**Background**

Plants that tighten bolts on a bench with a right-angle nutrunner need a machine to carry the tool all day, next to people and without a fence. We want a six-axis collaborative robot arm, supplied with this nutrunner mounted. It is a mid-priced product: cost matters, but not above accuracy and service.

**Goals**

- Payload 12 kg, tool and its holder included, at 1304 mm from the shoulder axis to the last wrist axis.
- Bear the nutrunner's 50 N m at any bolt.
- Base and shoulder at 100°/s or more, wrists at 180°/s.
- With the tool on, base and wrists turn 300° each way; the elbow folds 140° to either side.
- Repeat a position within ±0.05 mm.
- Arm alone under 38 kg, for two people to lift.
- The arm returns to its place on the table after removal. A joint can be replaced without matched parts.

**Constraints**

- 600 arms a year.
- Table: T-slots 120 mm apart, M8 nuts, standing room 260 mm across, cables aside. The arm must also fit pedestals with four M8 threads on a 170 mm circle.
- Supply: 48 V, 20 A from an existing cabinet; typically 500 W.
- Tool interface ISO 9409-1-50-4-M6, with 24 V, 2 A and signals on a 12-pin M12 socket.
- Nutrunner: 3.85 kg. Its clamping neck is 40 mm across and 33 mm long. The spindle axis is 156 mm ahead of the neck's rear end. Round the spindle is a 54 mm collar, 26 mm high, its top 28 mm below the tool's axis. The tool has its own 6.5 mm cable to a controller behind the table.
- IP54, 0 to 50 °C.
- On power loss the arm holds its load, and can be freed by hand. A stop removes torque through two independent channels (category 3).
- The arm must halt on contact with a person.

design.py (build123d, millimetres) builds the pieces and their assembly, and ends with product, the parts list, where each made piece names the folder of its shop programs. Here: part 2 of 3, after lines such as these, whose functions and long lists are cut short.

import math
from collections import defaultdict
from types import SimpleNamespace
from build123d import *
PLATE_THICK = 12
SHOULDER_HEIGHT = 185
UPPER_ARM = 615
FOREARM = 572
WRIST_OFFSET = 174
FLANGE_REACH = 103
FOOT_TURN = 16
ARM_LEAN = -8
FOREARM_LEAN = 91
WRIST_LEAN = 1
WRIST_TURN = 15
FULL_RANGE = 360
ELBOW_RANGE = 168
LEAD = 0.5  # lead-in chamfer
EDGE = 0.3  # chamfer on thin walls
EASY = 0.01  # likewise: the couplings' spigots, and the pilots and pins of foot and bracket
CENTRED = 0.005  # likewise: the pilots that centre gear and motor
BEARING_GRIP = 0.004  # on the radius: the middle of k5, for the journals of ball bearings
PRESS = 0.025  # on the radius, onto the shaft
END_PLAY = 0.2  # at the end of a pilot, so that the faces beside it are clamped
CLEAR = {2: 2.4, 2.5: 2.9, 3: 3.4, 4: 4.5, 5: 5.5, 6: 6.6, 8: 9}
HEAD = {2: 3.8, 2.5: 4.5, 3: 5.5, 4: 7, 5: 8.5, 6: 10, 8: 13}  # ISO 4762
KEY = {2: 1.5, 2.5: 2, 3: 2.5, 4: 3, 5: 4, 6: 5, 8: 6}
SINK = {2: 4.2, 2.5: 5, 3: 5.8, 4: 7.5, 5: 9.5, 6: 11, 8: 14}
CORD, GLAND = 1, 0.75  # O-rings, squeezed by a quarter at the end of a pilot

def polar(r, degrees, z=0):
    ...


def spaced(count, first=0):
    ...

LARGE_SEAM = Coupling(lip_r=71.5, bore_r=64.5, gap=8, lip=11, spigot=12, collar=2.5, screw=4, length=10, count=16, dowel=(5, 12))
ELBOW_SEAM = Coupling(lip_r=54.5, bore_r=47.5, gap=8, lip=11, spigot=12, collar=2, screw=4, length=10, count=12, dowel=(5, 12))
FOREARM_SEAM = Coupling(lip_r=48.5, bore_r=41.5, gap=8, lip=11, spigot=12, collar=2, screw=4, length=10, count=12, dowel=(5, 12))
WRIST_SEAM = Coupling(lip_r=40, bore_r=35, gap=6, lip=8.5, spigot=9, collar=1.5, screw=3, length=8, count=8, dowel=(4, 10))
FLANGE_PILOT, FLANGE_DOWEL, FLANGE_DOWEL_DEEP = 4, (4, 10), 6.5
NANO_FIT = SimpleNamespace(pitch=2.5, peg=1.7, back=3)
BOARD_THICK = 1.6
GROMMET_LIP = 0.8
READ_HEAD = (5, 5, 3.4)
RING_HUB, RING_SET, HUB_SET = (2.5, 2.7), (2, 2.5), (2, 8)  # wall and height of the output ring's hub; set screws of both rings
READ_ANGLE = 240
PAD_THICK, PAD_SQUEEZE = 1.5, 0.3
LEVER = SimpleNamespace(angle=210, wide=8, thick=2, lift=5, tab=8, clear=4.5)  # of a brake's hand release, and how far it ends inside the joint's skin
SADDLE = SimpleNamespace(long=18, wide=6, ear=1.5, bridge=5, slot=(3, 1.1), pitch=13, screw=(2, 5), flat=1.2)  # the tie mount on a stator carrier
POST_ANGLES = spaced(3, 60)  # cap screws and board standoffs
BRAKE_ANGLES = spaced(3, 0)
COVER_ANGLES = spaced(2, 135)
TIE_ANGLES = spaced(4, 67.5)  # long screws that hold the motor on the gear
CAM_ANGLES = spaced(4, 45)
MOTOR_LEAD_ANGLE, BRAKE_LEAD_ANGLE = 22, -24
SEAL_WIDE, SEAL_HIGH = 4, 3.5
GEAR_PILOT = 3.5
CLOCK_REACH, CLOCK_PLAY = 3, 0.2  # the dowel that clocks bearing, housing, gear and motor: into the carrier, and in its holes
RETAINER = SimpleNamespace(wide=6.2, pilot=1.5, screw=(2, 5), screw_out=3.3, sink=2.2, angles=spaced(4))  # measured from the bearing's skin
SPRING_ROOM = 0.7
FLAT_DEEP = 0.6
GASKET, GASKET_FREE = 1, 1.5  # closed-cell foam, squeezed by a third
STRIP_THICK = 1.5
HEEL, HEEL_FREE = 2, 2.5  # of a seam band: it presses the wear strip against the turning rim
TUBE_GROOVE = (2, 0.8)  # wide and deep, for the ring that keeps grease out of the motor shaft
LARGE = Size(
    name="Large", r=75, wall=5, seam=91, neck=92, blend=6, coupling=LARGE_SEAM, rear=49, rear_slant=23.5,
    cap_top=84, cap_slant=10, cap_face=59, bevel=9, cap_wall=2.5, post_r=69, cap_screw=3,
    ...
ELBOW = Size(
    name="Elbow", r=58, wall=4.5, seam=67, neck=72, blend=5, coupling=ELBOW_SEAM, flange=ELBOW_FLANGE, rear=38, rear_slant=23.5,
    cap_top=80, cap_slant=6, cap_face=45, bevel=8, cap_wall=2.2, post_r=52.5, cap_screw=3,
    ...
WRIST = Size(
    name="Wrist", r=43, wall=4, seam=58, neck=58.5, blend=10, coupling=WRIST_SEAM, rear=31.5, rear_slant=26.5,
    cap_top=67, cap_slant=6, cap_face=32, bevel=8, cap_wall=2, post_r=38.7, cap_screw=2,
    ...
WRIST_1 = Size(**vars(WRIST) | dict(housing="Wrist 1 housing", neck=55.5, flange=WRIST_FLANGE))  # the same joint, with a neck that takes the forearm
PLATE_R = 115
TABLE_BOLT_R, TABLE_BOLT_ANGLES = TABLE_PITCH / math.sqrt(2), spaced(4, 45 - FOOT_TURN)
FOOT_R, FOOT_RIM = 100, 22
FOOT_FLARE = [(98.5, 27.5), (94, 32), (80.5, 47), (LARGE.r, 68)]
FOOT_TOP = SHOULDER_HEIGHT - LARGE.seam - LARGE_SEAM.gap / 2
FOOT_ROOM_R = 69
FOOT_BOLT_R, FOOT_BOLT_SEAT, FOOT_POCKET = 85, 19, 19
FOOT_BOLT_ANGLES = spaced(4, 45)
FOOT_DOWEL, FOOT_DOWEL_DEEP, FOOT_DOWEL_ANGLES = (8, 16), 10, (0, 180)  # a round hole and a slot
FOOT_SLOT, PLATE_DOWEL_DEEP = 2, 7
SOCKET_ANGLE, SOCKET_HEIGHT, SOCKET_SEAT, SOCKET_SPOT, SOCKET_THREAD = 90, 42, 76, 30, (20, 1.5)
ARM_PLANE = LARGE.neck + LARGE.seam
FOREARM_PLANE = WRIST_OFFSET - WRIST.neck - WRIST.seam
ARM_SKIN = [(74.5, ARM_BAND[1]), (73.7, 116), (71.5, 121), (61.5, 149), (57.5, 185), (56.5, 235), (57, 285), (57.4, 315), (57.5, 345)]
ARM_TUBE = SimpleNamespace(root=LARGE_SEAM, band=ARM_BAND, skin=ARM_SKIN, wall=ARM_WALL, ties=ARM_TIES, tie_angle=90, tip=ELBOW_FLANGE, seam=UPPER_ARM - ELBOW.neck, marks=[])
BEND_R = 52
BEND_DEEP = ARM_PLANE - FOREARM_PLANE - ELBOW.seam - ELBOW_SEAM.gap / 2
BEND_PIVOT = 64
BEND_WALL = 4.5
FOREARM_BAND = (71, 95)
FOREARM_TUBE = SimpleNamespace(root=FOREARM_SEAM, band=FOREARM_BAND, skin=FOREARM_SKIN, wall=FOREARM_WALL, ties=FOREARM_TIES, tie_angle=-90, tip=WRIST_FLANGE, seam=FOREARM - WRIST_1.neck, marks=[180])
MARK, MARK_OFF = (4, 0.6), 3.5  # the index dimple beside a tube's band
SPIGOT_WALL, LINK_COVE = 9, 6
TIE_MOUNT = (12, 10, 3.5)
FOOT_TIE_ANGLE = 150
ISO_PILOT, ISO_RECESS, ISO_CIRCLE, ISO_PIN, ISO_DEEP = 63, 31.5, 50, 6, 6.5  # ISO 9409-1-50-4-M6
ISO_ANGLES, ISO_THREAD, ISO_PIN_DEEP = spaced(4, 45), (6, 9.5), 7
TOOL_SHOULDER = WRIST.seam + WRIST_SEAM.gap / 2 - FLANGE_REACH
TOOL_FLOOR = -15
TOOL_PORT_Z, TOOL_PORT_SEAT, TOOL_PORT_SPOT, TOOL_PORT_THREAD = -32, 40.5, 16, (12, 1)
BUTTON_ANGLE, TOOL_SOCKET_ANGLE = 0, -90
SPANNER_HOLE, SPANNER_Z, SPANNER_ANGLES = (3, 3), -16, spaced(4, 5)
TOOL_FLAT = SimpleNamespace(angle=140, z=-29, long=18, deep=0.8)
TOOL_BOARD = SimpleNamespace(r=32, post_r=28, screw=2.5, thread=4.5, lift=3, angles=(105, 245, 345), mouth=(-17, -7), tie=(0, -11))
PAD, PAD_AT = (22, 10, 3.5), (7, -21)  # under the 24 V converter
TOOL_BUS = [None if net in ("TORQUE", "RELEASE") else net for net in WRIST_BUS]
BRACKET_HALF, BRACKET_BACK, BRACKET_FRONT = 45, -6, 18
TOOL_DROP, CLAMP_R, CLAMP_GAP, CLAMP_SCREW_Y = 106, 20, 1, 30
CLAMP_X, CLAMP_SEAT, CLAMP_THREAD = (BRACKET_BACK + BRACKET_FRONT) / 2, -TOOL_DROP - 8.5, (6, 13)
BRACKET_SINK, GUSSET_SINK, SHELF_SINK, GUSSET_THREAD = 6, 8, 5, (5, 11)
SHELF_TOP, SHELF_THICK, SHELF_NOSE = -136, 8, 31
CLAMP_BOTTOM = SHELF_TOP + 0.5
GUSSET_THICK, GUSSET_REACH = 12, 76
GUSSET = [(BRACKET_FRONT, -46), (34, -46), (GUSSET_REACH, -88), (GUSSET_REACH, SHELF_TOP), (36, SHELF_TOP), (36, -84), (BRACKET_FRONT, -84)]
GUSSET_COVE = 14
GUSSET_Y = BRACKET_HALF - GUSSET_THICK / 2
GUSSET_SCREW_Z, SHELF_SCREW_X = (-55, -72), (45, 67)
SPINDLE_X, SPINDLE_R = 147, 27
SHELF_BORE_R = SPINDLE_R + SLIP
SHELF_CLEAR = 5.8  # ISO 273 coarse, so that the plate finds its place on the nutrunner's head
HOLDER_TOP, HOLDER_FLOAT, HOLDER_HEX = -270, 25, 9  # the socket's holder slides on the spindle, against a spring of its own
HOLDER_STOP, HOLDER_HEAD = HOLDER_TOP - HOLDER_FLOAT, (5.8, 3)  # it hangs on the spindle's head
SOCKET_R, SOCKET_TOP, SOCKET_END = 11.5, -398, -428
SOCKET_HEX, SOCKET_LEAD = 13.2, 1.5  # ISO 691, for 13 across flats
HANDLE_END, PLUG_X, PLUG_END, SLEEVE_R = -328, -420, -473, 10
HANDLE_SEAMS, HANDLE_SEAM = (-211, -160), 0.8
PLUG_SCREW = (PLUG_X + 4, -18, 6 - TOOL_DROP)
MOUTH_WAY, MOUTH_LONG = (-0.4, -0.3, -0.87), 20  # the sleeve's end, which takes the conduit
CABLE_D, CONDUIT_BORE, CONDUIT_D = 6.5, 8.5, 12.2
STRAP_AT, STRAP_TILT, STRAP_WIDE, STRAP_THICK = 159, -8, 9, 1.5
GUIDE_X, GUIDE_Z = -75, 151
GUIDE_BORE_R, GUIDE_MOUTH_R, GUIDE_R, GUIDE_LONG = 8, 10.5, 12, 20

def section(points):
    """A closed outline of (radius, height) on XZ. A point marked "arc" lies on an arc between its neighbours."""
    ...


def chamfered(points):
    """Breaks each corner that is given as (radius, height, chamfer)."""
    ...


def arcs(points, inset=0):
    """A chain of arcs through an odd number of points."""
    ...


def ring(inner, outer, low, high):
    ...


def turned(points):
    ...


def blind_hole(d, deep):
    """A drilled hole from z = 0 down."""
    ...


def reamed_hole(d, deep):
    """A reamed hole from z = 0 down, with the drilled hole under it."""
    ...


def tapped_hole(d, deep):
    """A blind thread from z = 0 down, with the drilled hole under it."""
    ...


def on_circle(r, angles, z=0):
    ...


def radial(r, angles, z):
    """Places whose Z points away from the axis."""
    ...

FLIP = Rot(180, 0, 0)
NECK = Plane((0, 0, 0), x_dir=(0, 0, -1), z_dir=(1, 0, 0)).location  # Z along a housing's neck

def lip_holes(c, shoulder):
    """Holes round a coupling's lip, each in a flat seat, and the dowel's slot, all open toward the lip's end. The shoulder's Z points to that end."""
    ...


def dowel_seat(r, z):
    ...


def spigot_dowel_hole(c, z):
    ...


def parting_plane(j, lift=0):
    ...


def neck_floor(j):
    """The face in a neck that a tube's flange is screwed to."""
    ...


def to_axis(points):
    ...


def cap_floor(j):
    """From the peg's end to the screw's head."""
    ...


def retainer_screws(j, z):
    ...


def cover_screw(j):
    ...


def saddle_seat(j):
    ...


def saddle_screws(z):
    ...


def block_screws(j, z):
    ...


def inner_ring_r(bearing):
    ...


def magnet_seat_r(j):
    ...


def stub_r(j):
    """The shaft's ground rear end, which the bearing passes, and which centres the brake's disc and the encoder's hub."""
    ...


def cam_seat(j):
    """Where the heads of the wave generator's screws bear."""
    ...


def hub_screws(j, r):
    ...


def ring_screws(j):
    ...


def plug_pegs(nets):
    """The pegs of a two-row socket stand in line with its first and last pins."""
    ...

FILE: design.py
def make_wave_generator(j):
    """The lip seal runs on its hub, which clamps the front bearing's inner ring against the shaft's collar."""
    nose, front, hub = j.front_bearing[0] / 2, min(j.gear_front + 0.5, cam_seat(j)), j.seal_r - SEAL_HIGH
    with BuildPart() as cam:
        revolve(section(ring(j.cam_screw_r - CLEAR[j.cam_screw[0]] / 2 - 0.7, j.cup_r - 0.55, front, j.gear_rear - 0.5)), Axis.Z)
        revolve(section(chamfered([(nose - 1, j.nose), (hub, j.nose), (hub, j.front_seat, 0.8), (nose - 1, j.front_seat)])), Axis.Z)
        revolve(section(ring(0, nose + BEARING_GRIP + CENTRED, j.nose - END_PLAY, j.front_seat)), Axis.Z, mode=Mode.SUBTRACT)
        revolve(section(ring(0, nose + 2, front - 1, cam_seat(j))), Axis.Z, mode=Mode.SUBTRACT)
        with Locations(*on_circle(j.cam_screw_r, CAM_ANGLES, j.nose)):
            Hole(CLEAR[j.cam_screw[0]] / 2)
    return cam.part


def make_stator(j):
    with BuildPart() as stator:
        revolve(section(ring(j.rotor_r + 0.5, j.stator_r, j.stack_front, j.stack_rear)), Axis.Z)
        revolve(section(ring(j.rotor_r + 1.5, j.stator_r - 1.5, j.stack_front - j.winding, j.stack_rear + j.winding)), Axis.Z)
    return stator.part


def make_rotor(j):
    return turned(ring(magnet_seat_r(j), j.rotor_r, j.stack_front, j.stack_rear))


def make_brake_body(j):
    # The lever of its hand release lies open when the cap is off. It frees the disc while it is held, and springs back; drawn in one with the body
    end, low, high = j.r - LEVER.clear, j.cover_rear + LEVER.lift, j.cover_rear + LEVER.lift + LEVER.thick
    with BuildPart() as brake:
        revolve(section(ring(j.rear_bearing[0] / 2 + 1.5, j.brake_r, j.cover_rear, j.brake_rear)), Axis.Z)
        revolve(section(ring(0, j.brake_screw_r - 2.5, j.cover_rear + 1.4, j.cover_rear + 3.1)), Axis.Z, mode=Mode.SUBTRACT)
        with Locations(*on_circle(j.brake_screw_r, BRAKE_ANGLES, j.brake_rear)):
            CounterBoreHole(CLEAR[j.screw] / 2, SINK[j.screw] / 2, j.brake_rear - j.brake_seat)
        with BuildSketch(Plane.XZ.rotated((0, 0, LEVER.angle))):
            Polygon((j.brake_r - 1, low), (end, low), (end, low + LEVER.tab), (end - LEVER.thick, low + LEVER.tab), (end - LEVER.thick, high), (j.brake_r - 1, high), align=None)
        extrude(amount=LEVER.wide / 2, both=True)
    return brake.part


def make_brake_disc(j):
    rear = j.rear_bearing[0] / 2
    with BuildPart() as disc:
        revolve(section(ring(rear + 0.02, rear + 1, j.cover_rear + 0.5, j.hub_front - 0.5)), Axis.Z)
        revolve(section(ring(rear + 0.5, j.brake_screw_r - 3, j.cover_rear + 1.5, j.cover_rear + 3)), Axis.Z)
        with BuildSketch(Plane.XY.offset(j.cover_rear + 0.5)):
            Circle(rear + 0.5)
            Rectangle(2 * (rear - FLAT_DEEP + 0.03), 3 * rear, mode=Mode.SUBTRACT)
        extrude(amount=j.hub_front - j.cover_rear - 1)
    return disc.part


def ball_row(bearing, play):
    """Where the two rings of a ball bearing run on each other."""
    r, wide = inner_ring_r(bearing) + play, bearing[2]
    return [(r, 0), (r, wide / 4 - play), (r + wide / 4, wide / 2, "arc"), (r, 3 * wide / 4 + play), (r, wide)]


def make_inner_ring(bearing):
    d, _, wide = bearing
    return turned(chamfered([(d / 2, 0, EDGE), *ball_row(bearing, 0), (d / 2, wide, EDGE)]))


def make_outer_ring(bearing):
    _, d, wide = bearing
    return turned(chamfered([(d / 2, 0, EDGE), (d / 2, wide, EDGE), *ball_row(bearing, 0.03)[::-1]]))


def make_lip_seal(j):
    shaft, z = j.seal_r - SEAL_HIGH, j.seal_front
    return turned([(j.seal_r, z), (j.seal_r, z + SEAL_WIDE), (shaft + 0.8, z + SEAL_WIDE), (shaft, z + 1.2), (shaft, z + 0.8), (shaft + 0.8, z + 0.6), (shaft + 1.6, z + 3), (j.seal_r - 1, z + 3), (j.seal_r - 1, z)])


def make_lead_bush(j):
    """Its collar is caught between the winding and the end shield."""
    bore, r = 0.4 * j.lead_hole, j.lead_hole / 2 + PRESS
    return turned(chamfered([(bore, -0.4), (r + 0.4, -0.4), (r + 0.4, 0), (r, 0), (r, j.cover, 0.2), (bore, j.cover, 0.2)]))


def make_spring_pin(j):
    d, length = j.pin
    with BuildPart() as pin:
        revolve(section(chamfered([(0.3 * d, 0), (d / 2, 0, 0.1 * d), (d / 2, length, 0.1 * d), (0.3 * d, length)])), Axis.Z)
        Box(d, 0.1 * d, length, align=(Align.MIN, Align.CENTER, Align.MIN), mode=Mode.SUBTRACT)
    return pin.part


def make_tube_seal(j):
    wide, deep = TUBE_GROOVE
    return turned(ring(j.tube_r - deep + 0.1, j.tube_r + 0.5, j.tube_groove + 0.1, j.tube_groove + wide))


def make_wave_washer(j):
    z = j.rear_seat + j.rear_bearing[2]
    return turned(ring(j.rear_bearing[1] / 2 - 1.8, j.rear_bearing[1] / 2 - 0.3, z, z + SPRING_ROOM))


def make_o_ring(j):
    with BuildPart() as seal:
        Torus(j.pilot_r - CORD / 2, CORD / 2)
    return seal.part


def make_motor_ring(j):
    return turned(ring(j.board.output_r + 2, j.board.motor_r, j.ring_seat, j.ring_face))


def make_output_ring(j):
    bore, (wall, _) = j.tube_r - 0.5, RING_HUB
    with BuildPart() as disc:
        revolve(section(chamfered([(bore, j.ring_seat, EDGE), (j.board.output_r, j.ring_seat), (j.board.output_r, j.ring_face), (bore + wall, j.ring_face), (bore + wall, j.tube_end), (bore, j.tube_end)])), Axis.Z)
        with Locations(*ring_screws(j)):
            Hole(RING_SET[0] / 2, wall + 1)
    return disc.part


def make_grommet(b):
    """Split, it closes round the bus in the board's hole."""
    r, low, high = b.hole_r, -GROMMET_LIP, BOARD_THICK + GROMMET_LIP
    return turned(chamfered([(b.grip_r, low, GROMMET_LIP), (r + 1, low), (r + 1, 0), (r, 0), (r, BOARD_THICK), (r + 1, BOARD_THICK), (r + 1, high), (b.grip_r, high, GROMMET_LIP)]))


def gap_pad(j):
    return (*j.board.pad, PAD_THICK)


def make_wear_strip(j):
    return turned(ring(j.coupling.lip_r, j.coupling.lip_r + STRIP_THICK, HEEL - j.coupling.gap / 2, j.coupling.gap / 2))


def make_read_head():
    with BuildPart() as head:
        Box(*READ_HEAD, align=(Align.CENTER, Align.CENTER, Align.MAX))
    return head.part


def stud_length(d):
    return {2.5: 4, 3: 6}[d]


def standoff_high(j):
    return round(j.board_z - j.cover_rear)


def make_standoff(j):
    d, high = j.screw, standoff_high(j)
    with BuildPart() as post:
        with BuildSketch():
            RegularPolygon(d - 0.5, 6, major_radius=False)
        extrude(amount=high)
        Cylinder(d / 2, stud_length(d), align=(Align.CENTER, Align.CENTER, Align.MAX))
        with Locations((0, 0, high)):
            Hole(d / 2, 8)
    return post.part


def make_screw(d, length):
    with BuildPart() as screw:
        revolve(section(chamfered([(0, -length), (d / 2, -length, min(0.12 * d, 0.6)), (d / 2, 0), (HEAD[d] / 2, 0), (HEAD[d] / 2, d, 0.1 * d), (0, d)])), Axis.Z)
        with BuildSketch(Plane.XY.offset(d)):
            RegularPolygon(KEY[d] / 2, 6, major_radius=False)
        extrude(amount=-0.55 * d, mode=Mode.SUBTRACT)
    return screw.part


def make_set_screw(d, length):
    with BuildPart() as screw:
        revolve(section(chamfered([(0, -length), (d / 2, -length, 0.12 * d), (d / 2, 0), (0, 0)])), Axis.Z)
        with BuildSketch():
            RegularPolygon(0.45 * d / 2, 6, major_radius=False)
        extrude(amount=-0.6 * d, mode=Mode.SUBTRACT)
    return screw.part


def make_dowel(d, length):
    return turned(chamfered([(0, 0), (d / 2, 0, 0.1 * d), (d / 2, length, 0.1 * d), (0, length)]))


# ================================================================ foot
def plate_outline():
    return chamfered([(0, 0), (PLATE_R, 0, LEAD), (PLATE_R, PLATE_THICK, 1), (0, PLATE_THICK)])


def make_mounting_plate():
    with BuildPart() as plate:
        revolve(section(plate_outline()), Axis.Z)
        with Locations(*on_circle(FOOT_BOLT_R, FOOT_BOLT_ANGLES, PLATE_THICK)):
            Hole(8 / 2)
        with Locations(*on_circle(FOOT_BOLT_R, FOOT_DOWEL_ANGLES, PLATE_THICK)):
            add(reamed_hole(FOOT_DOWEL[0], PLATE_DOWEL_DEEP), mode=Mode.SUBTRACT)
        with Locations(*on_circle(TABLE_BOLT_R, TABLE_BOLT_ANGLES, PLATE_THICK)):  # for low heads (DIN 7984 M8) into the table's T-nuts
            CounterBoreHole(CLEAR[8] / 2, SINK[8] / 2, PLATE_THICK / 2)
    return plate.part


def foot_outline():
    c, end = LARGE_SEAM, FOOT_TOP + LARGE_SEAM.lip
    return chamfered([(FOOT_R, 0, LEAD), *arcs([(FOOT_R, FOOT_RIM), *FOOT_FLARE]), (LARGE.r, FOOT_TOP, EDGE), (c.lip_r, FOOT_TOP), (c.lip_r, end, EDGE), (c.bore_r, end, LEAD),
                      (c.bore_r, end - c.spigot - 2), (FOOT_ROOM_R, end - c.spigot - 8), (FOOT_ROOM_R, 0, LEAD)])


def make_foot():
    with BuildPart() as foot:
        revolve(section(foot_outline()), Axis.Z)
        with BuildSketch(Plane.XY.offset(FOOT_BOLT_SEAT)):
            with Locations(*on_circle(FOOT_BOLT_R, FOOT_BOLT_ANGLES)):
                Circle(FOOT_POCKET / 2)
        extrude(amount=FOOT_TOP, mode=Mode.SUBTRACT)
        with Locations(*on_circle(FOOT_BOLT_R, FOOT_BOLT_ANGLES, FOOT_BOLT_SEAT)):
            Hole(CLEAR[8] / 2)
        hole, slot = on_circle(FOOT_BOLT_R, FOOT_DOWEL_ANGLES)
        with Locations(hole * FLIP):
            add(reamed_hole(FOOT_DOWEL[0] + 2 * EASY, FOOT_DOWEL_DEEP), mode=Mode.SUBTRACT)
        with BuildSketch():
            with Locations(slot):
                SlotCenterToCenter(FOOT_SLOT, FOOT_DOWEL[0] + 2 * EASY)
        extrude(amount=FOOT_DOWEL_DEEP, mode=Mode.SUBTRACT)
        add(lip_holes(LARGE_SEAM, Pos(0, 0, FOOT_TOP)), mode=Mode.SUBTRACT)
        with Locations(*radial(SOCKET_SEAT, [SOCKET_ANGLE], SOCKET_HEIGHT)):
            Cylinder(SOCKET_SPOT / 2, 30, align=(Align.CENTER, Align.CENTER, Align.MIN), mode=Mode.SUBTRACT)
            Hole(SOCKET_THREAD[0] / 2, 12)
    return foot.part


def make_base_socket():
    return turned([(0, -10), (SOCKET_THREAD[0] / 2, -10), (SOCKET_THREAD[0] / 2, 0), (13, 0), (13, 16), (11.5, 16), (11.5, 28), (9.5, 28), (9.5, 16), (0, 16)])


# ================================================================ long links
def link_root(c, band):
    """The turned end of a tube, from its spigot to the far side of the band's groove."""
    stop = band[0] + c.lip
    return [(c.bore_r - EASY - LEAD, stop - c.spigot), (c.bore_r - EASY, stop - c.spigot + LEAD), (c.bore_r - EASY, stop), (c.lip_r, stop), (c.lip_r, band[1])]


def link_tip(t):
    """The pilot at a tube's far end, from its shoulder on. The gap at that shoulder is the one fine seam."""
    r, end = t.tip.pilot_r - EASY, t.seam + FLANGE_PILOT
    return [(r, t.seam - END_PLAY), (r, end - LEAD), (r - LEAD, end)]


def link_seat(t):
    """Where the heads of the flange's screws bear, inside the tube."""
    return t.seam + FLANGE_PILOT - t.tip.thick


def link_room(t):
    """The cored inside of a tube"""
    root, inside, back = t.root.bore_r - SPIGOT_WALL, t.skin[-1][0] - t.wall, link_seat(t) - 1
    start, end = link_root(t.root, t.band)[0][1], link_tip(t)[-1][1]
    cove = [(inside, back - LINK_COVE), (inside - 0.3 * LINK_COVE, back - 0.3 * LINK_COVE, "arc"), (inside - LINK_COVE, back)]
    return [(root, start), (root, start + t.root.spigot + 3), *arcs(t.skin[2:], t.wall), *cove, (t.tip.bore_r, back), (t.tip.bore_r, end)]


def root_seam(t):
    return t.band[0] + t.root.gap / 2


def tip_dowel_hole():
    return FLANGE_DOWEL[0] + CLOCK_PLAY, FLANGE_DOWEL[1] - FLANGE_DOWEL_DEEP + 1


def link_marks(t):
    return radial(t.skin[0][0], t.marks, t.band[1] + MARK_OFF)


def make_link(t):
    c, f, tip = t.root, t.tip, link_tip(t)
    with BuildPart() as link:
        revolve(section([*link_root(c, t.band), *arcs(t.skin), (t.skin[-1][0], tip[0][1]), *tip, *link_room(t)[::-1]]), Axis.Z)
        revolve(section(ring(0, f.seat_r, link_seat(t) - 2, link_seat(t))), Axis.Z, mode=Mode.SUBTRACT)
        with Locations(*radial(c.bore_r, c.angles, root_seam(t))):
            Hole(c.screw / 2, SPIGOT_WALL + 1)
        add(spigot_dowel_hole(c, root_seam(t)), mode=Mode.SUBTRACT)
        with Locations(*on_circle(f.screw_r, f.angles, tip[-1][1])):
            Hole(CLEAR[f.screw[0]] / 2, f.thick)
        add(Pos(f.dowel_r, 0, tip[-1][1]) * blind_hole(*tip_dowel_hole()), mode=Mode.SUBTRACT)
        for mark in link_marks(t):
            add(mark * blind_hole(*MARK), mode=Mode.SUBTRACT)
    return link.part


# The bend's two ends, each with Z pointing out of it from the lip's shoulder.
BEND_ENDS = ((NECK * Pos(0, 0, BEND_DEEP), ELBOW_SEAM, ELBOW.neck_r), (Pos(0, 0, FOREARM_BAND[0]), FOREARM_SEAM, BEND_R))


def bend_body(inset=0, steps=6):
    """Circles that fan round the inside of the bend, and narrow from the elbow to the forearm."""
    with BuildPart() as body:
        for k in range(steps + 1):
            ease = (1 - math.cos(math.pi * k / steps)) / 2
            up, out, _ = polar(1, 90 * k / steps)
            centre = Vector(BEND_DEEP, 0, BEND_PIVOT + (FOREARM_BAND[0] - BEND_PIVOT) * (k / steps) ** 2) - Vector(out, 0, up) * (BEND_PIVOT + (BEND_DEEP - BEND_PIVOT) * ease)
            with BuildSketch(Plane(centre, x_dir=(out, 0, up), z_dir=(-up, 0, out))):
                Circle(ELBOW.neck_r + (BEND_R - ELBOW.neck_r) * ease - inset)
        loft()
    return body.part


def bend_room():
    with BuildPart() as room:
        add(bend_body(BEND_WALL))
        for end, _, _ in BEND_ENDS:
            split(bisect_by=Plane(end).offset(-BEND_WALL), keep=Keep.BOTTOM)
    return room.part


def bend_bore(c):
    return [(c.bore_r + LEAD, c.lip), (c.bore_r, c.lip - LEAD), (c.bore_r, -BEND_WALL)]


def make_elbow_bend():
    with BuildPart() as bend:
        add(bend_body())
        add(bend_room(), mode=Mode.SUBTRACT)
        for end, c, _ in BEND_ENDS:
            add(end * turned(ring(0, c.lip_r, 0, c.lip)))
            add(end * turned(to_axis(bend_bore(c))), mode=Mode.SUBTRACT)
            add(lip_holes(c, end), mode=Mode.SUBTRACT)
    return bend.part


def make_tie_mount():
    """A saddle for a cable tie, bonded to a wall"""
    long, wide, high = TIE_MOUNT
    with BuildPart() as mount:
        Box(long, wide, high, align=(Align.CENTER, Align.CENTER, Align.MIN))
        with Locations((0, 0, high / 2)):
            Box(4, wide, 1.5, mode=Mode.SUBTRACT)
    return mount.part


def make_screwed_tie_mount():
    """A bridge for a cable tie between two ears"""
    s = SADDLE
    with BuildPart() as mount:
        with BuildSketch():
            SlotOverall(s.long, s.wide, rotation=90)
        extrude(amount=s.ear)
        Box(s.wide, s.bridge, TIE_MOUNT[2], align=(Align.CENTER, Align.CENTER, Align.MIN))
        with Locations((0, 0, s.ear)):
            Box(s.slot[0], s.bridge, s.slot[1], align=(Align.CENTER, Align.CENTER, Align.MIN), mode=Mode.SUBTRACT)
        with Locations(*saddle_screws(s.ear)):
            Hole(CLEAR[s.screw[0]] / 2)
    return mount.part


# ================================================================ tool end
def tool_end_outline():
    c, end = WRIST_SEAM, TOOL_SHOULDER - WRIST_SEAM.lip
    return chamfered([(c.lip_r, end, EDGE), (c.lip_r, TOOL_SHOULDER), (WRIST.r, TOOL_SHOULDER, EDGE), (WRIST.r, -ISO_DEEP, 1), (ISO_PILOT / 2, -ISO_DEEP), (ISO_PILOT / 2, 0, LEAD),
                      (ISO_RECESS / 2, 0, LEAD), (ISO_RECESS / 2, -ISO_DEEP), (0, -ISO_DEEP), (0, TOOL_FLOOR), (c.bore_r, TOOL_FLOOR), (c.bore_r, end, LEAD)])


def make_tool_flange():
    with BuildPart() as flange:
        revolve(section(tool_end_outline()), Axis.Z)
        with Locations(*on_circle(ISO_CIRCLE / 2, ISO_ANGLES)):
            add(tapped_hole(*ISO_THREAD), mode=Mode.SUBTRACT)
        with Locations((ISO_CIRCLE / 2, 0, 0)):
            add(reamed_hole(ISO_PIN, ISO_PIN_DEEP), mode=Mode.SUBTRACT)
        with Locations(*[FLIP * p for p in on_circle(TOOL_BOARD.post_r, TOOL_BOARD.angles, -TOOL_FLOOR)]):
            add(tapped_hole(TOOL_BOARD.screw, TOOL_BOARD.thread), mode=Mode.SUBTRACT)
        add(lip_holes(WRIST_SEAM, Pos(0, 0, TOOL_SHOULDER) * FLIP), mode=Mode.SUBTRACT)
        with Locations(*radial(TOOL_PORT_SEAT, (BUTTON_ANGLE, TOOL_SOCKET_ANGLE), TOOL_PORT_Z)):
            Cylinder(TOOL_PORT_SPOT / 2, 5, align=(Align.CENTER, Align.CENTER, Align.MIN), mode=Mode.SUBTRACT)
            Hole(TOOL_PORT_THREAD[0] / 2, 8)
        with Locations(*radial(WRIST.r, SPANNER_ANGLES, SPANNER_Z)):
            add(blind_hole(*SPANNER_HOLE), mode=Mode.SUBTRACT)
        with Locations(*radial(WRIST.r - TOOL_FLAT.deep, [TOOL_FLAT.angle], TOOL_FLAT.z)):
            Box(TOOL_FLAT.long, WRIST.r, 2 * TOOL_FLAT.deep, align=(Align.CENTER, Align.CENTER, Align.MIN), mode=Mode.SUBTRACT)
    return flange.part


def make_tool_board():
    b = TOOL_BOARD
    with BuildPart() as board:
        with BuildSketch():
            Circle(b.r)
            with Locations(*on_circle(b.post_r, b.angles)):
                Circle(b.screw / 2 + 0.1, mode=Mode.SUBTRACT)
            with Locations(*[(b.mouth[0] + x, b.mouth[1] + NANO_FIT.back) for x in plug_pegs(TOOL_BUS)]):
                Circle(NANO_FIT.peg / 2, mode=Mode.SUBTRACT)
        extrude(amount=BOARD_THICK)
    return board.part


def make_board_spacer():
    return turned(ring(1.35, 2.5, 0, TOOL_BOARD.lift))


def make_thermal_pad(size):
    with BuildPart() as pad:
        Box(*size, align=(Align.CENTER, Align.CENTER, Align.MIN))
    return pad.part


def make_button():
    return turned([(0, -8), (6, -8), (6, 0), (7, 0), (7, 1), (6, 2), (4.5, 2), (4.5, 1.5), (0, 1.5)])


def make_tool_socket():
    return turned([(0, -8), (6, -8), (6, 0), (7.5, 0), (7.5, 6), (5.5, 6), (5.5, 1), (4, 1), (4, 5.5), (0, 5.5)])


# ================================================================ bracket and nutrunner
def along_x(x):
    return Plane.YZ.offset(x)


def bracket_outline():
    with BuildSketch(along_x(BRACKET_BACK)) as outline:
        Circle(BRACKET_HALF)
        Rectangle(2 * BRACKET_HALF, TOOL_DROP - CLAMP_GAP / 2, align=(Align.CENTER, Align.MAX))
        with Locations((0, -TOOL_DROP)):
            Circle(CLAMP_R, mode=Mode.SUBTRACT)
    return outline.sketch


def gusset_screws(x):
    return [Pos(x, side * GUSSET_Y, z) * Rot(0, -90, 0) for side in (1, -1) for z in GUSSET_SCREW_Z]


def clamp_screws(z):
    return [Pos(CLAMP_X, side * CLAMP_SCREW_Y, z) * FLIP for side in (1, -1)]


def shelf_screws(z):
    return [Pos(x, side * GUSSET_Y, z) * FLIP for x in SHELF_SCREW_X for side in (1, -1)]


def make_bracket_plate():
    with BuildPart() as plate:
        extrude(bracket_outline(), BRACKET_FRONT - BRACKET_BACK)
        with Locations(Rot(0, -90, 0)):  # ISO 9409-1-50-4-M6
            add(turned(to_axis([(ISO_PILOT / 2 + EASY, 0), (ISO_PILOT / 2 + EASY, -BRACKET_BACK - LEAD), (ISO_PILOT / 2 + EASY + LEAD, -BRACKET_BACK)])), mode=Mode.SUBTRACT)
        with Locations(Pos(0, 0, ISO_CIRCLE / 2) * Rot(0, -90, 0)):
            add(reamed_hole(ISO_PIN + 2 * EASY, ISO_PIN_DEEP), mode=Mode.SUBTRACT)
        with Locations(*[along_x(BRACKET_FRONT).location * p for p in on_circle(ISO_CIRCLE / 2, ISO_ANGLES)]):
            CounterBoreHole(CLEAR[6] / 2, SINK[6] / 2, BRACKET_SINK)
        with Locations(*gusset_screws(BRACKET_BACK)):
            CounterBoreHole(CLEAR[5] / 2, SINK[5] / 2, GUSSET_SINK)
        with Locations(*clamp_screws(CLAMP_GAP / 2 - TOOL_DROP)):
            add(tapped_hole(*CLAMP_THREAD), mode=Mode.SUBTRACT)
    return plate.part


def clamp_outline():
    with BuildSketch(along_x(BRACKET_BACK)) as outline:
        with Locations((0, CLAMP_BOTTOM)):
            Rectangle(2 * BRACKET_HALF, -TOOL_DROP - CLAMP_GAP / 2 - CLAMP_BOTTOM, align=(Align.CENTER, Align.MIN))
        with Locations((0, -TOOL_DROP)):
            Circle(CLAMP_R, mode=Mode.SUBTRACT)
    return outline.sketch


def make_clamp_cap():
    with BuildPart() as cap:
        extrude(clamp_outline(), BRACKET_FRONT - BRACKET_BACK)
        with Locations(*clamp_screws(CLAMP_BOTTOM)):
            CounterBoreHole(CLEAR[6] / 2, SINK[6] / 2, CLAMP_SEAT - CLAMP_BOTTOM)
    return cap.part


def gusset_outline():
    with BuildSketch(Plane.XZ) as outline:
        Polygon(*GUSSET[::-1], align=None)
        fillet(outline.vertices().sort_by_distance((*GUSSET[-2], 0))[0], GUSSET_COVE)
    return outline.sketch


def make_gusset():
    with BuildPart() as gusset:
        extrude(gusset_outline(), GUSSET_THICK / 2, both=True)
        with Locations(*[Pos(BRACKET_FRONT, 0, z) * Rot(0, -90, 0) for z in GUSSET_SCREW_Z], *[Pos(x, 0, SHELF_TOP) * FLIP for x in SHELF_SCREW_X]):
            add(tapped_hole(*GUSSET_THREAD), mode=Mode.SUBTRACT)
    return gusset.part


def shelf_outline():
    with BuildSketch() as outline:
        with BuildLine():
            side = Polyline((SPINDLE_X, SHELF_NOSE), (GUSSET_REACH + 4, BRACKET_HALF), (BRACKET_BACK, BRACKET_HALF), (BRACKET_BACK, -BRACKET_HALF), (GUSSET_REACH + 4, -BRACKET_HALF), (SPINDLE_X, -SHELF_NOSE))
            ThreePointArc(side @ 1, (SPINDLE_X + SHELF_NOSE, 0), side @ 0)
        make_face()
    return outline.sketch


def make_reaction_plate():
    """Stops the nutrunner from turning or sliding in its clamp."""
    with BuildPart() as shelf:
        extrude(shelf_outline(), SHELF_THICK, dir=(0, 0, -1))
        with Locations((SPINDLE_X, 0)):
            Hole(SHELF_BORE_R)
        with Locations(*shelf_screws(-SHELF_THICK)):
            CounterBoreHole(SHELF_CLEAR / 2, SINK[5] / 2, SHELF_SINK)
        with Locations(*clamp_screws(-SHELF_THICK)):  # the clamp's screws and their key pass here
            Hole(SINK[6] / 2)
    return shelf.part


TOOL_AXIS = Pos(0, 0, -TOOL_DROP) * Rot(0, 90, 0)
MOTOR_JOINT = Plane((-118, 0, -TOOL_DROP), z_dir=(2, 0, -1))  # the handle meets the motor housing at a slant


def nutrunner_body():
    return TOOL_AXIS * turned([(0, HANDLE_END), (19, HANDLE_END), (18, -322), (19, -275, "arc"), (17, -226), (21, -211), (21, -160), (21.5, -159), (22, -14), (CLAMP_R, -9), (0, -9)])


def make_nutrunner_handle():
    with BuildPart() as handle:
        add(nutrunner_body())
        split(bisect_by=MOTOR_JOINT, keep=Keep.BOTTOM)
        with Locations(*[TOOL_AXIS * p for x in (-181, -175, -169) for p in radial(21, spaced(6), x)]):  # windows of the result lamps
            Box(3, 10, 3, mode=Mode.SUBTRACT)
        for x in HANDLE_SEAMS:
            add(TOOL_AXIS * turned(ring(21 - HANDLE_SEAM, 22, x - HANDLE_SEAM / 2, x + HANDLE_SEAM / 2)), mode=Mode.SUBTRACT)
    return handle.part


def make_nutrunner_motor():
    with BuildPart() as motor:
        add(nutrunner_body())
        split(bisect_by=MOTOR_JOINT, keep=Keep.TOP)
    return motor.part

def make_nutrunner_head():
    with BuildPart() as head:
        add(TOOL_AXIS * turned([(0, -9), (CLAMP_R, -9), (CLAMP_R, 24), (17, 25), (17, 84), (23, 86), (23, 108), (19, 112), (19, 122), (17, 124), (17, SPINDLE_X), (0, SPINDLE_X)]))
        with Locations((SPINDLE_X, 0, 0)):
            add(turned([(0, 19 - TOOL_DROP), (13, 19 - TOOL_DROP), (18, 17 - TOOL_DROP, "arc"), (20, 12 - TOOL_DROP), (20, SHELF_TOP + 2), (SPINDLE_R, SHELF_TOP + 2), (SPINDLE_R, -160),
                        (26, -230), (23, -233), (21.5, -283), (18.5, -286), (17.5, -334), (7.55, -334), (7.55, -240), (0, -240)]))
    return head.part


def make_nutrunner_spindle():
    shoulder = HOLDER_TOP + HOLDER_FLOAT
    with BuildPart() as spindle:
        revolve(section(ring(0, 7.5, shoulder, -240.1)), Axis.Z)
        with BuildSketch(Plane.XY.offset(shoulder)):
            RegularPolygon(HOLDER_HEX / 2 - 0.05, 6, major_radius=False)
        extrude(amount=HOLDER_STOP - shoulder)
        add(turned(ring(0, HOLDER_HEAD[0], HOLDER_STOP - HOLDER_HEAD[1], HOLDER_STOP)))
    return spindle.part


def make_nutrunner_socket():
    with BuildPart() as socket:
        revolve(section(chamfered([(0, HOLDER_TOP), (7.5, HOLDER_TOP), (7.5, SOCKET_TOP), (SOCKET_R, SOCKET_TOP, 1), (SOCKET_R, SOCKET_END, 1),
                                   (SOCKET_HEX / 2 + SOCKET_LEAD, SOCKET_END), (0, SOCKET_END + SOCKET_HEX / 2 + SOCKET_LEAD)])), Axis.Z)
        for across, z, deep in ((SOCKET_HEX, SOCKET_END, 12), (HOLDER_HEX, HOLDER_STOP, HOLDER_FLOAT)):
            with BuildSketch(Plane.XY.offset(z)):
                RegularPolygon(across / 2, 6, major_radius=False)
            extrude(amount=deep, mode=Mode.SUBTRACT)
        add(turned(ring(0, HOLDER_HEAD[0] + 0.1, HOLDER_STOP - HOLDER_HEAD[1] - HOLDER_FLOAT - 1, HOLDER_STOP)), mode=Mode.SUBTRACT)
    return socket.part


def make_nutrunner_socket_ring():
    return turned(ring(SOCKET_R, SOCKET_R + 0.5, SOCKET_TOP - 4, SOCKET_TOP - 1))


def make_nutrunner_plug():
    """The angled plug of the nutrunner's cable, with its boot and stiff sleeve."""
    with BuildPart() as plug:
        add(TOOL_AXIS * turned([(0, PLUG_X - 22), (21, PLUG_X - 22), (21, -374), (19.5, -372), (21.5, -368), (20.5, HANDLE_END - 3), (18, HANDLE_END), (0, HANDLE_END)]))
        with Locations((PLUG_X, 0, 0)):
            add(turned([(0, 21.5 - TOOL_DROP), (22, 21.5 - TOOL_DROP), (22, -185), (13, -238), (SLEEVE_R, -300), (SLEEVE_R, PLUG_END), (0, PLUG_END)]))
        with Locations(Plane((PLUG_X, 0, PLUG_END), z_dir=MOUTH_WAY)):
            Sphere(SLEEVE_R)
            Cylinder(SLEEVE_R, MOUTH_LONG, align=(Align.CENTER, Align.CENTER, Align.MIN))
            Cylinder(CONDUIT_D / 2, MOUTH_LONG, align=(Align.CENTER, Align.CENTER, Align.MIN), mode=Mode.SUBTRACT)
        split(bisect_by=Plane((PLUG_X - 22, 0, 2 - TOOL_DROP), z_dir=(-1, 0, 1)), keep=Keep.BOTTOM)
        with Locations(Pos(*PLUG_SCREW) * Rot(90, 0, 0)):  # the screw that closes its elbow
            Cylinder(SINK[4] / 2, 5, align=(Align.CENTER, Align.CENTER, Align.MIN), mode=Mode.SUBTRACT)
            add(make_screw(3, 8))
    return plug.part


def make_cable_strap():
    with BuildPart() as strap:
        revolve(section(arcs(ARM_SKIN[2:5]) + arcs(ARM_SKIN[2:5], -STRAP_THICK)[::-1]), Axis.Z)
        with Locations(Pos(0, 0, STRAP_AT) * Rot(0, STRAP_TILT, 0)):
            Box(200, 200, STRAP_WIDE, mode=Mode.INTERSECT)
    return strap.part


def guide_ring():
    """The ring that the cable slides through, with a bell mouth at each end."""
    end = GUIDE_LONG / 2
    return Pos(GUIDE_X, 0, GUIDE_Z) * Rot(90, 0, 0) * turned([(GUIDE_R, -end), (GUIDE_R, end), (GUIDE_MOUTH_R, end), (GUIDE_BORE_R, 0, "arc"), (GUIDE_MOUTH_R, -end)])


def make_cable_guide():
    with BuildPart() as guide:
        with Locations((GUIDE_X + GUIDE_MOUTH_R, 0, GUIDE_Z)):  # its foot, on the strap
            Box(GUIDE_R, GUIDE_LONG, STRAP_WIDE, align=(Align.MIN, Align.CENTER, Align.CENTER))
        add(guide_ring())
        outside = arcs(ARM_SKIN[2:5], -STRAP_THICK)
        revolve(section([(0, outside[0][1]), *outside, (0, outside[-1][1])]), Axis.Z, mode=Mode.SUBTRACT)
        split(bisect_by=Plane.XY.offset(GUIDE_Z), keep=Keep.BOTTOM)
    return guide.part


def make_cable_guide_cap():
    with BuildPart() as cap:  # it clicks onto the guide
        add(guide_ring())
        split(bisect_by=Plane.XY.offset(GUIDE_Z), keep=Keep.TOP)
    return cap.part


# ================================================================ where the links and joints stand
def frame(origin, z, x):
    return Plane(origin, x_dir=x, z_dir=z).location


def point(place, *local):
    return [round(v, 3) for v in (place * Pos(*local)).position]


def way(place, *local):
    return [round(v, 6) for v in (place * Pos(*local)).position - place.position]


PLATE_AT = Rot(0, 0, FOOT_TURN)
FOOT_AT = PLATE_AT * Pos(0, 0, PLATE_THICK)
ARM_AT = Pos(0, ARM_PLANE, PLATE_THICK + SHOULDER_HEIGHT) * Rot(0, ARM_LEAN, 0)
FOREARM_AT = ARM_AT * Pos(0, FOREARM_PLANE - ARM_PLANE, UPPER_ARM) * Rot(0, FOREARM_LEAN - ARM_LEAN, 0)
BEND_AT = FOREARM_AT * Rot(0, 0, 90)  # the forearm's tube stands as the bend does
ARM_TUBE_AT = ARM_AT * Rot(0, 0, -90)
HAND_AT = FOREARM_AT * Pos(0, WRIST_OFFSET - FOREARM_PLANE, FOREARM) * Rot(0, WRIST_LEAN - FOREARM_LEAN, 0)


def joint(name, size, place, case, output, travel=(-FULL_RANGE, FULL_RANGE)):
    return SimpleNamespace(name=name, size=size, place=place, case=case, output=output, rotor=f"{name} rotor", travel=travel)


JOINTS = J1, J2, J3, J4, J5, J6 = [
    joint("base", LARGE, frame((0, 0, PLATE_THICK + SHOULDER_HEIGHT), (0, 0, 1), (0, 1, 0)), "shoulder link", "foot"),
    joint("shoulder", LARGE, ARM_AT * frame((0, 0, 0), (0, 1, 0), (0, 0, 1)), "upper arm", "shoulder link"),
    joint("elbow", ELBOW, ARM_AT * frame((0, 0, UPPER_ARM), (0, 1, 0), (0, 0, -1)), "upper arm", "forearm", [side * ELBOW_RANGE - FOREARM_LEAN + ARM_LEAN for side in (-1, 1)]),
    joint("wrist 1", WRIST_1, FOREARM_AT * frame((0, 0, FOREARM), (0, -1, 0), (0, 0, -1)), "forearm", "wrist 1 link"),
    joint("wrist 2", WRIST, HAND_AT * frame((0, 0, 0), (0, 0, 1), (0, -1, 0)), "wrist 1 link", "wrist 2 link"),
    joint("wrist 3", WRIST, HAND_AT * Pos(0, 0, -WRIST.seam - WRIST.neck) * Rot(0, 0, WRIST_TURN) * frame((0, 0, 0), (-1, 0, 0), (0, 0, 1)), "wrist 2 link", "tool"),
]
LINKS = ["foot", "shoulder link", "upper arm", "forearm", "wrist 1 link", "wrist 2 link", "tool"]
FLANGE_AT = J6.place * Pos(0, 0, -FLANGE_REACH) * FLIP
BRACKET_AT = FLANGE_AT * frame((0, 0, 0), (1, 0, 0), (0, 0, 1))
for axis, lip in zip(JOINTS, (FOOT_AT, J1.place * NECK, BEND_AT * NECK, J5.place * NECK, J6.place * NECK, FLANGE_AT)):
    axis.turned = frame(axis.place.position, Plane(axis.place).z_dir, Plane(lip).x_dir)  # an output stands as the lip that its dowel clocks

# ================================================================ the order of assembly, with each copy's place, body and joins
places, bodies, joins, groups = defaultdict(list), defaultdict(list, {link: [] for link in LINKS}), [], []
screw_sizes = {}


def copy(piece, place, body):
    places[piece].append(place)
    bodies[body].append(f"{piece}-{len(places[piece])}")
    return bodies[body][-1]


# Screws are 12.9. Torques in N m: M2 0.35, M2.5 0.9, M3 1.7, M4 4, M5 8, M6 14, M8 35; foot 20, tool flange 8, boards 0.4, caps 0.1.
class Bench:
    """Steps of assembly. A named bench builds a group aside."""

    def __init__(self, name=None):
        self.name, self.steps = name, []

    def bring(self, names, place, travel):
        """They come along the Z of place: from above if travel is positive."""
        self.steps.append({"put": names, "from": way(place, 0, 0, math.copysign(1, travel)), "travel": abs(travel)})
        return names

    def put(self, piece, place, body, travel, **joined):
        name = copy(piece, place, body)
        joins.extend([name, other, how] for how, other in joined.items())
        return self.bring([name], place, travel)[0]

    def unit(self, place, travel, *parts):
        return self.bring([copy(piece, place, body) for piece, body in parts], place, travel)

    def several(self, piece, seats, body, travel):
        return self.bring([copy(piece, seat, body) for seat in seats], seats[0], travel)

    def screws(self, size, seats, body, travel=60, lock="thread lock"):
        name = "Screw M{}x{}, {}".format(*size, lock)
        screw_sizes[name] = size
        return self.several(name, seats, body, travel + size[1])

    def dowel(self, c, place, z, body, spigot):
        self.put("Dowel {}x{}".format(*c.dowel), place * dowel_seat(c.dowel_tip_r, z), body, 20, press=spigot)

    def seam(self, c, place, z, body):
        """The lip is pushed home over the spigot's dowel, and its screws are tightened crosswise."""
        for seat in radial(c.seat_r, c.angles, z):
            self.screws((c.screw, c.length), [place * seat], body, 10)

    def set_screws(self, size, seats, body):
        for seat in seats:
            self.put("Set screw M{}x{}, nylon patch".format(*size), seat, body, 15)

    def wrap(self, piece, place, body, how):
        self.steps.append({"put": [copy(piece, place, body)], "in_place": how})
        return bodies[body][-1]

    def group(self, bench, place, travel):
        groups.append({"group": bench.name, "steps": bench.steps})
        self.bring([f"@{bench.name}"], place, travel)


def bearing_name(bearing):
    return f"Bearing {'68' if bearing[2] == 7 else '67'}{bearing[0] // 5 if bearing[0] >= 20 else 2:02d}"


def board_name(j):
    return f"{'Arm' if j is LARGE else j.name} drive board"


def build_joint(axis):
    """One joint as a module: rotor, motor and output are built aside, and meet in the housing."""
    j, at, case, out, rotor = axis.size, axis.place, axis.case, axis.output, axis.rotor
    level = lambda z: at * Pos(0, 0, z)
    circle = lambda r, angles, z, turn=Location(): [at * p * turn for p in on_circle(r, angles, z)]
    bearing = lambda bench, b, z, travel, inner, outer: bench.unit(level(z), travel, (f"{bearing_name(b)} inner ring", inner), (f"{bearing_name(b)} outer ring", outer))

    spindle = Bench(f"{axis.name} motor rotor")
    shaft = spindle.put(f"{j.name} motor shaft", at, rotor, 80)
    axis.magnets = spindle.put(f"{j.name} rotor", at, rotor, 60, glue=shaft)
    rear = bearing(spindle, j.rear_bearing, j.rear_seat, 40, rotor, case)
    steady = bearing(spindle, j.tube_bearing, j.tube_seat, 20, out, rotor)

    cover = Bench(f"{axis.name} end shield")
    shield = cover.put(f"{j.name} end shield", at, case, 40)
    cover.put(f"Lead bush {j.lead_hole}", at * Pos(*polar(j.lead_r, MOTOR_LEAD_ANGLE, j.cover_front)), case, -20, press=shield)

    gland = Bench(f"{axis.name} retainer")
    retainer = gland.put(f"{j.name} bearing retainer", at, case, 20)
    gland.put(f"{j.name} lip seal", at, case, -20, press=retainer)

    motor = Bench(f"{axis.name} motor")
    axis.carrier = motor.put(f"{j.name} stator carrier", at, case, 80)
    axis.stator = motor.put(f"{j.name} stator", at, case, 50, glue=axis.carrier)
    front = bearing(motor, j.front_bearing, j.front_seat, -30, rotor, case)
    motor.group(gland, at, -20)
    motor.screws(RETAINER.screw, [at * p for p in retainer_screws(j, j.seal_front + RETAINER.sink)], case)
    motor.group(spindle, at, 60)
    motor.put(f"{j.name} wave washer", at, case, 40)
    motor.group(cover, at, 40)
    motor.screws((j.screw, cover_screw(j)), circle(j.cover_screw_r, COVER_ANGLES, j.cover_rear), case)
    axis.cam = motor.put(f"{j.name} wave generator", at, rotor, -20)
    motor.screws(j.cam_screw, circle(j.cam_screw_r, CAM_ANGLES, cam_seat(j), FLIP), rotor)
    joins.extend([[front[0], shaft, "press"], [rear[0], shaft, "press"], [steady[1], shaft, "glue"]])

    spigot = Bench(f"{axis.name} flange")
    axis.flange = spigot.put(f"{j.name} output flange", axis.turned, out, 40)
    spigot.dowel(j.coupling, axis.turned, -j.seam, out, axis.flange)
    spigot.put(f"{j.name} cable tube", axis.turned, out, -160, press=axis.flange)

    output = Bench(f"{axis.name} output")
    output.bring([copy(f"{j.name} output bearing inner ring", axis.turned, out), copy(f"{j.name} output bearing outer ring", at, case)], at, 40)
    output.group(spigot, at, -150)
    axis.cup = output.put(f"{j.name} flexspline", axis.turned, out, 130)
    for pin in output.several(f"{j.name} spring pin", [axis.turned * p for p in on_circle(j.pin_r, j.pin_angles, j.pin_tip)], out, 140):
        joins.append([pin, axis.flange, "press"])  # spring pins and lip seals are drawn as fitted, without their oversize
    output.screws(j.boss_screw, [axis.turned * p for p in on_circle(j.boss_screw_r, spaced(j.boss_count), j.web_front + j.boss)], out, 90)
    output.wrap(f"{j.name} tube seal", axis.turned, out, "opened")

    spacer = Bench(f"{axis.name} adapter")
    adapter = spacer.put(f"{j.name} adapter ring", at, case, 40)
    spacer.put("Dowel {}x{}".format(*j.clock), at * Pos(*j.clock_at, j.clock_tip), case, 60, press=adapter)

    # The gear's order: both splines are meshed and screwed first. The wave generator comes last, and is turned by the shaft's flats as it enters.
    module = Bench(f"{axis.name} joint")
    module.group(output, at, 40)
    if j.flange:
        shell = Bench(f"{axis.name} housing")
        housing = shell.put(j.housing, at, case, 20)
        shell.put("Dowel {}x{}".format(*FLANGE_DOWEL), at * neck_floor(j) * Pos(j.flange.dowel_r, 0, -FLANGE_DOWEL_DEEP), case, 20, press=housing)
        module.group(shell, at, 160)
    else:
        module.put(j.housing, at, case, 160)
    module.put(f"{j.name} O-ring", level(j.web_front + GLAND / 2), case, 150)
    module.group(spacer, at, 150)
    module.put(f"{j.name} O-ring", level(j.gear_front - GEAR_PILOT - GLAND / 2), case, 130)
    module.put(f"{j.name} circular spline", at, case, 130)
    module.screws(j.gear_screw, circle(j.gear_screw_r, j.gear_angles, j.gear_rear), case, 100)
    module.put(f"{j.name} O-ring", level(j.recess - GLAND / 2), case, 130)
    module.group(motor, at, 130)
    module.screws(j.tie, circle(j.cover_screw_r, TIE_ANGLES, j.cover_rear), case)
    axis.brake, _ = module.unit(at, 60, (f"{j.name} brake", case), (f"{j.name} brake disc", rotor))
    module.screws((j.screw, j.brake_screw), circle(j.brake_screw_r, BRAKE_ANGLES, j.brake_seat), case)

    encoder = Bench(f"{axis.name} motor encoder")
    hub = encoder.put(f"{j.name} encoder hub", at, rotor, 20)
    encoder.put(f"{j.name} motor encoder ring", at, rotor, 20, glue=hub)
    module.group(encoder, at, 40)
    module.set_screws(HUB_SET, [at * p for p in hub_screws(j, stub_r(j) + HUB_SET[1])], rotor)
    module.put(f"{j.name} output encoder ring", at, out, 40)
    module.set_screws(RING_SET, [at * p for p in ring_screws(j)], out)
    module.several(f"{j.name} standoff", circle(j.board.post_r, POST_ANGLES, j.cover_rear), case, 60)
    block = module.put(f"{j.name} heat block", level(j.cover_rear), case, 60)
    module.screws((j.screw, j.brake_screw), [at * p for p in block_screws(j, j.brake_seat)], case)
    module.put(f"{j.name} gap pad", at * Pos(*j.board.bridge, j.cover_rear + j.block_high), case, 40, glue=block)

    drive = Bench(f"{axis.name} drive")
    axis.board = drive.put(board_name(j), level(j.board_z), case, 20)
    for head in drive.several("Encoder read head", [at * Rot(0, 0, READ_ANGLE) * Pos(r, 0, j.board_z) for r in j.board.heads], case, -10):
        joins.append([head, axis.board, "solder"])
    module.group(drive, at, 40)
    module.screws((j.screw, 8), circle(j.board.post_r, POST_ANGLES, j.board_z + BOARD_THICK), case)
    return module


def couple(bench, axis):
    """Screws on what stands on a joint's output."""
    bench.seam(axis.size.coupling, axis.turned, -axis.size.seam, axis.output)


def close_joint(bench, axis):
    j, at, case = axis.size, axis.place, axis.case
    axis.grommet = bench.wrap(f"{j.name} grommet", at * Pos(0, 0, j.board_z), case, "opened")
    bench.wrap(f"{j.name} wear strip", at * Pos(0, 0, -j.seam), axis.output, "wound")
    bench.wrap(f"{j.name} seam band", at * Pos(0, 0, -j.seam), axis.output, "opened")
    bench.bring([copy(f"{j.name} cap gasket", at * parting_plane(j, (GASKET - GASKET_FREE) / 2).location, case)], at, 70)
    cap = bench.put(f"{j.name} cap", at, case, 80)
    bench.screws((j.cap_screw, cap_floor(j) + 2 * j.cap_screw), [at * Pos(x, y, z + cap_floor(j)) for x, y, z in j.cap_seats()], case, lock="nylon patch")  # a liquid lock would crack the cap
    bench.put(f"{j.name} trim ring", at, case, 30, press=cap)


def tie_mounts(bench, tube, link, body, wall, stations):
    """Bonds saddles inside a tube, each through the nearer end."""
    mounts = []
    for (r, z), travel in zip(stations, (-180, 120)):
        place = link * Pos(math.sqrt((r - wall) ** 2 - (TIE_MOUNT[1] / 2) ** 2), 0, z) * Rot(0, -90, 0)
        mounts.append((copy("Tie mount", place, body), place))
        joins.append([mounts[-1][0], tube, "glue"])
        bench.steps.append({"put": [mounts[-1][0]], "path": [way(link, -30, 0, 0), way(link, 0, 0, travel)]})
    return mounts


def saddle(bench, place, body, on):
    return bench.put("Tie mount", place, body, 40, glue=on), place


def joint_with_saddle(axis):
    """The saddle is screwed to a flat of the motor through the neck, for the bus that twists in the joint on that neck."""
    module, seat = build_joint(axis), axis.place * saddle_seat(axis.size)
    axis.saddle = module.put("Screwed tie mount", seat, axis.case, 40), seat
    module.screws(SADDLE.screw, [seat * p for p in saddle_screws(SADDLE.ear)], axis.case, 40)
    return module


line = Bench()
plate = line.put("Mounting plate", PLATE_AT, "foot", 20)
for dowel in line.several("Dowel 8x16", [PLATE_AT * p for p in on_circle(FOOT_BOLT_R, FOOT_DOWEL_ANGLES, PLATE_THICK - PLATE_DOWEL_DEEP)], "foot", 30):
    joins.append([dowel, plate, "press"])  # dowels are m6 in H7 holes, drawn at the nominal size, and shut in at both ends
line.put("Foot", FOOT_AT, "foot", 20)
line.screws((8, 30), [FOOT_AT * p for p in on_circle(FOOT_BOLT_R, FOOT_BOLT_ANGLES, FOOT_BOLT_SEAT)], "foot", 90)
SOCKET_AT = FOOT_AT * radial(SOCKET_SEAT, [SOCKET_ANGLE], SOCKET_HEIGHT)[0]
line.put("Base socket", SOCKET_AT, "foot", 40)
foot_tie = saddle(line, FOOT_AT * Rot(0, 0, FOOT_TIE_ANGLE) * Pos(math.sqrt(FOOT_ROOM_R**2 - (TIE_MOUNT[0] / 2) ** 2), 0, SOCKET_HEIGHT) * Rot(0, -90, 90), "foot", "Foot-1")
for axis, build in ((J1, joint_with_saddle), (J2, build_joint)):
    line.group(build(axis), axis.place, 40)
    couple(line, axis)


def fit_tube(piece, t, place, body, axis):
    """A long link. The joint on its far end is screwed on first, with a long straight driver through the open root. Gives back the saddles inside."""
    bench, f = Bench(f"{body} tube"), t.tip
    tube = bench.put(piece, place, body, 20)
    bench.dowel(t.root, place, root_seam(t), body, tube)
    mounts = tie_mounts(bench, tube, place * Rot(0, 0, t.tie_angle), body, t.wall, t.ties)
    bench.group(build_joint(axis), place, 40)
    bench.screws(f.screw, [place * p * FLIP for p in on_circle(f.screw_r, f.angles, link_seat(t))], body, t.seam - t.band[0])
    line.group(bench, place, 40)
    line.seam(t.root, place, root_seam(t), body)
    return mounts


arm_ties = fit_tube("Upper arm", ARM_TUBE, ARM_TUBE_AT, "upper arm", J3)
line.bring([copy("Elbow bend", BEND_AT, "forearm")], J3.place, -40)
couple(line, J3)
forearm_ties = fit_tube("Forearm", FOREARM_TUBE, BEND_AT, "forearm", J4)
for before, axis in ((J4, J5), (J5, J6)):
    line.group(joint_with_saddle(axis), before.place, -30)
    couple(line, before)

tool_end = Bench("tool end")
TOOL_FLOOR_AT = FLANGE_AT * Pos(0, 0, TOOL_FLOOR) * FLIP
tool_posts = lambda z: [TOOL_FLOOR_AT * p for p in on_circle(TOOL_BOARD.post_r, TOOL_BOARD.angles, z)]
tool_end.put("Tool flange", FLANGE_AT, "tool", 20)
tool_end.several("Board spacer", tool_posts(0), "tool", 50)
tool_end.put("Thermal pad", TOOL_FLOOR_AT * Pos(*PAD_AT), "tool", 50, glue="Tool flange-1")
tool_end.put("Tool board", TOOL_FLOOR_AT * Pos(0, 0, TOOL_BOARD.lift), "tool", 50)
tool_end.screws((TOOL_BOARD.screw, 8), tool_posts(TOOL_BOARD.lift + BOARD_THICK), "tool")
tool_tie = saddle(tool_end, TOOL_FLOOR_AT * Pos(*TOOL_BOARD.tie, TOOL_BOARD.lift + BOARD_THICK) * Rot(0, 0, 90), "tool", "Tool board-1")
BUTTON_AT, TOOL_SOCKET_AT = (FLANGE_AT * p for p in radial(TOOL_PORT_SEAT, (BUTTON_ANGLE, TOOL_SOCKET_ANGLE), TOOL_PORT_Z))
tool_end.put("Hand guiding button", BUTTON_AT, "tool", 20)
tool_end.put("Tool socket", TOOL_SOCKET_AT, "tool", 20)
line.group(tool_end, FLANGE_AT, 30)
couple(line, J6)

for axis in JOINTS:
    close_joint(line, axis)
line.wrap("Upper arm band", ARM_AT, "upper arm", "opened")
line.wrap("Forearm band", FOREARM_AT, "forearm", "opened")

bracket = Bench("bracket")
bracket.put("Bracket plate", BRACKET_AT, "tool", 20)
bracket.bring([copy("Gusset", BRACKET_AT * Pos(0, side * GUSSET_Y, 0), "tool") for side in (1, -1)], FLANGE_AT, 30)
bracket.screws((5, 25), [BRACKET_AT * p for p in gusset_screws(BRACKET_BACK + GUSSET_SINK)], "tool")
line.put("Dowel 6x12", FLANGE_AT * Pos(ISO_CIRCLE / 2, 0, -ISO_PIN_DEEP), "tool", 20, press="Tool flange-1")
line.group(bracket, FLANGE_AT, 30)
line.screws((6, 20), [FLANGE_AT * p for p in on_circle(ISO_CIRCLE / 2, ISO_ANGLES, BRACKET_FRONT - BRACKET_SINK)], "tool")
SPINDLE_AT = BRACKET_AT * Pos(SPINDLE_X, 0, 0)
line.bring([*(copy(f"Nutrunner {part}", BRACKET_AT, "tool") for part in ("head", "motor", "handle")), copy("Nutrunner spindle", SPINDLE_AT, "socket spindle"),
            *(copy(f"Nutrunner {part}", SPINDLE_AT, "socket") for part in ("socket", "socket ring"))], BRACKET_AT, -60)
line.put("Clamp cap", BRACKET_AT, "tool", -40, clamp="Nutrunner head-1")
# The nutrunner's head alone locates the reaction plate. Laid flat on the gussets, the plate sets the tool upright; the clamp is then tightened through it, and its own screws last.
line.put("Reaction plate", BRACKET_AT * Pos(0, 0, SHELF_TOP), "tool", -310)
line.screws((6, 20), [BRACKET_AT * p for p in clamp_screws(CLAMP_SEAT)], "tool")
line.screws((5, 12), [BRACKET_AT * p for p in shelf_screws(SHELF_TOP - SHELF_THICK + SHELF_SINK)], "tool")
joins.append([line.wrap("Cable strap", ARM_AT, "upper arm", "wound"), "Upper arm-1", "tie"])  # it closes by hook and loop
line.bring([copy("Cable guide", ARM_AT, "upper arm")], ARM_AT * NECK, -20)
line.bring([copy("Nutrunner plug", BRACKET_AT, "tool")], FLANGE_AT, -30)
line.put("Cable guide cap", ARM_AT, "upper arm", 20)

# ================================================================ wiring
# Rails: 48 V, 20 A (30 A for 5 s) from the cabinet through the base socket, looped through the six drive boards to the tool board.
#   It is PELV: mains, the 20 A fuse and the 54 V braking clamp are in the cabinet. The socket's shell earths the foot.
#   Up to the elbow each pole has five AWG20 (26 A), with 4 A on each 6 A contact. A 10 A fuse on the elbow's board guards the four AWG24 (12 A) beyond it, and a 2 A fuse the tool board.
#   At rated torque and full speed the shoulder draws 17 A, the elbow 10.6 and a wrist 5.3. The controller plans moves within 20 A, and the wrists' within 8 A.
#   Each board makes 3.3 V, 0.2 A for its logic. The tool board makes 24 V for its socket alone, switched, with a cut-out at 2.2 A that resets itself.
# Motors: a three-phase bridge on each joint's board (J3), three leads. Brakes: two low-side switches in series on the same board (J4), two leads.
#   Phase amps at the joint's rated and peak torque: base and shoulder 15 and 23, elbow 9.5 and 14, wrists 5 and 8.
#   A thermistor against the middle transistors of each bridge derates its joint.
# Encoders: two read heads under each board, on its SPI. Button and lamp: J3 of the tool board. Data: CAN, on a twisted 120 ohm pair. It has no jacket, which could not follow the joints.
# Stop: the button and two safety relays are in the cabinet. Each relay feeds one wire of the bus with 48 V, behind a 1 A fuse, and grounds it on a stop.
#   TORQUE alone feeds the gate drivers and opens the second brake switch. RELEASE alone feeds the buffer that passes the high sides' pulses, and the brakes;
#   after 0.5 s it drops to 24 V, which holds them with 2 W each. So either wire takes the torque off and closes the brakes without firmware (two channels, category 3).
#   Each board reads both wires, and the arm doesn't start again if one of them stayed live in a stop. A motor that generates reaches neither.
#   The 48 V stays on, so the encoders keep their count of turns. Each board also writes it to its flash, and the brakes keep it true while the power is off.
#   Without power, a joint is moved by hand while the lever under its cap is held; what it carries is propped first.
# Twist: a turn each way is 2300 degrees a metre along the shoulder's axis (AWG20 bears 2550) and 3150 along a wrist's (AWG24 bears 3440).
# The nutrunner has a controller of its own, and a cable outside the arm.
BUS_COLOURS = {"+48V": "red", "GND": "black", "CANH": "yellow", "CANL": "green", "TORQUE": "orange", "RELEASE": "violet"}
THIN_AMPS = {"CANH": 0.05, "CANL": 0.05, "TORQUE": 0.1, "RELEASE": 0.5}
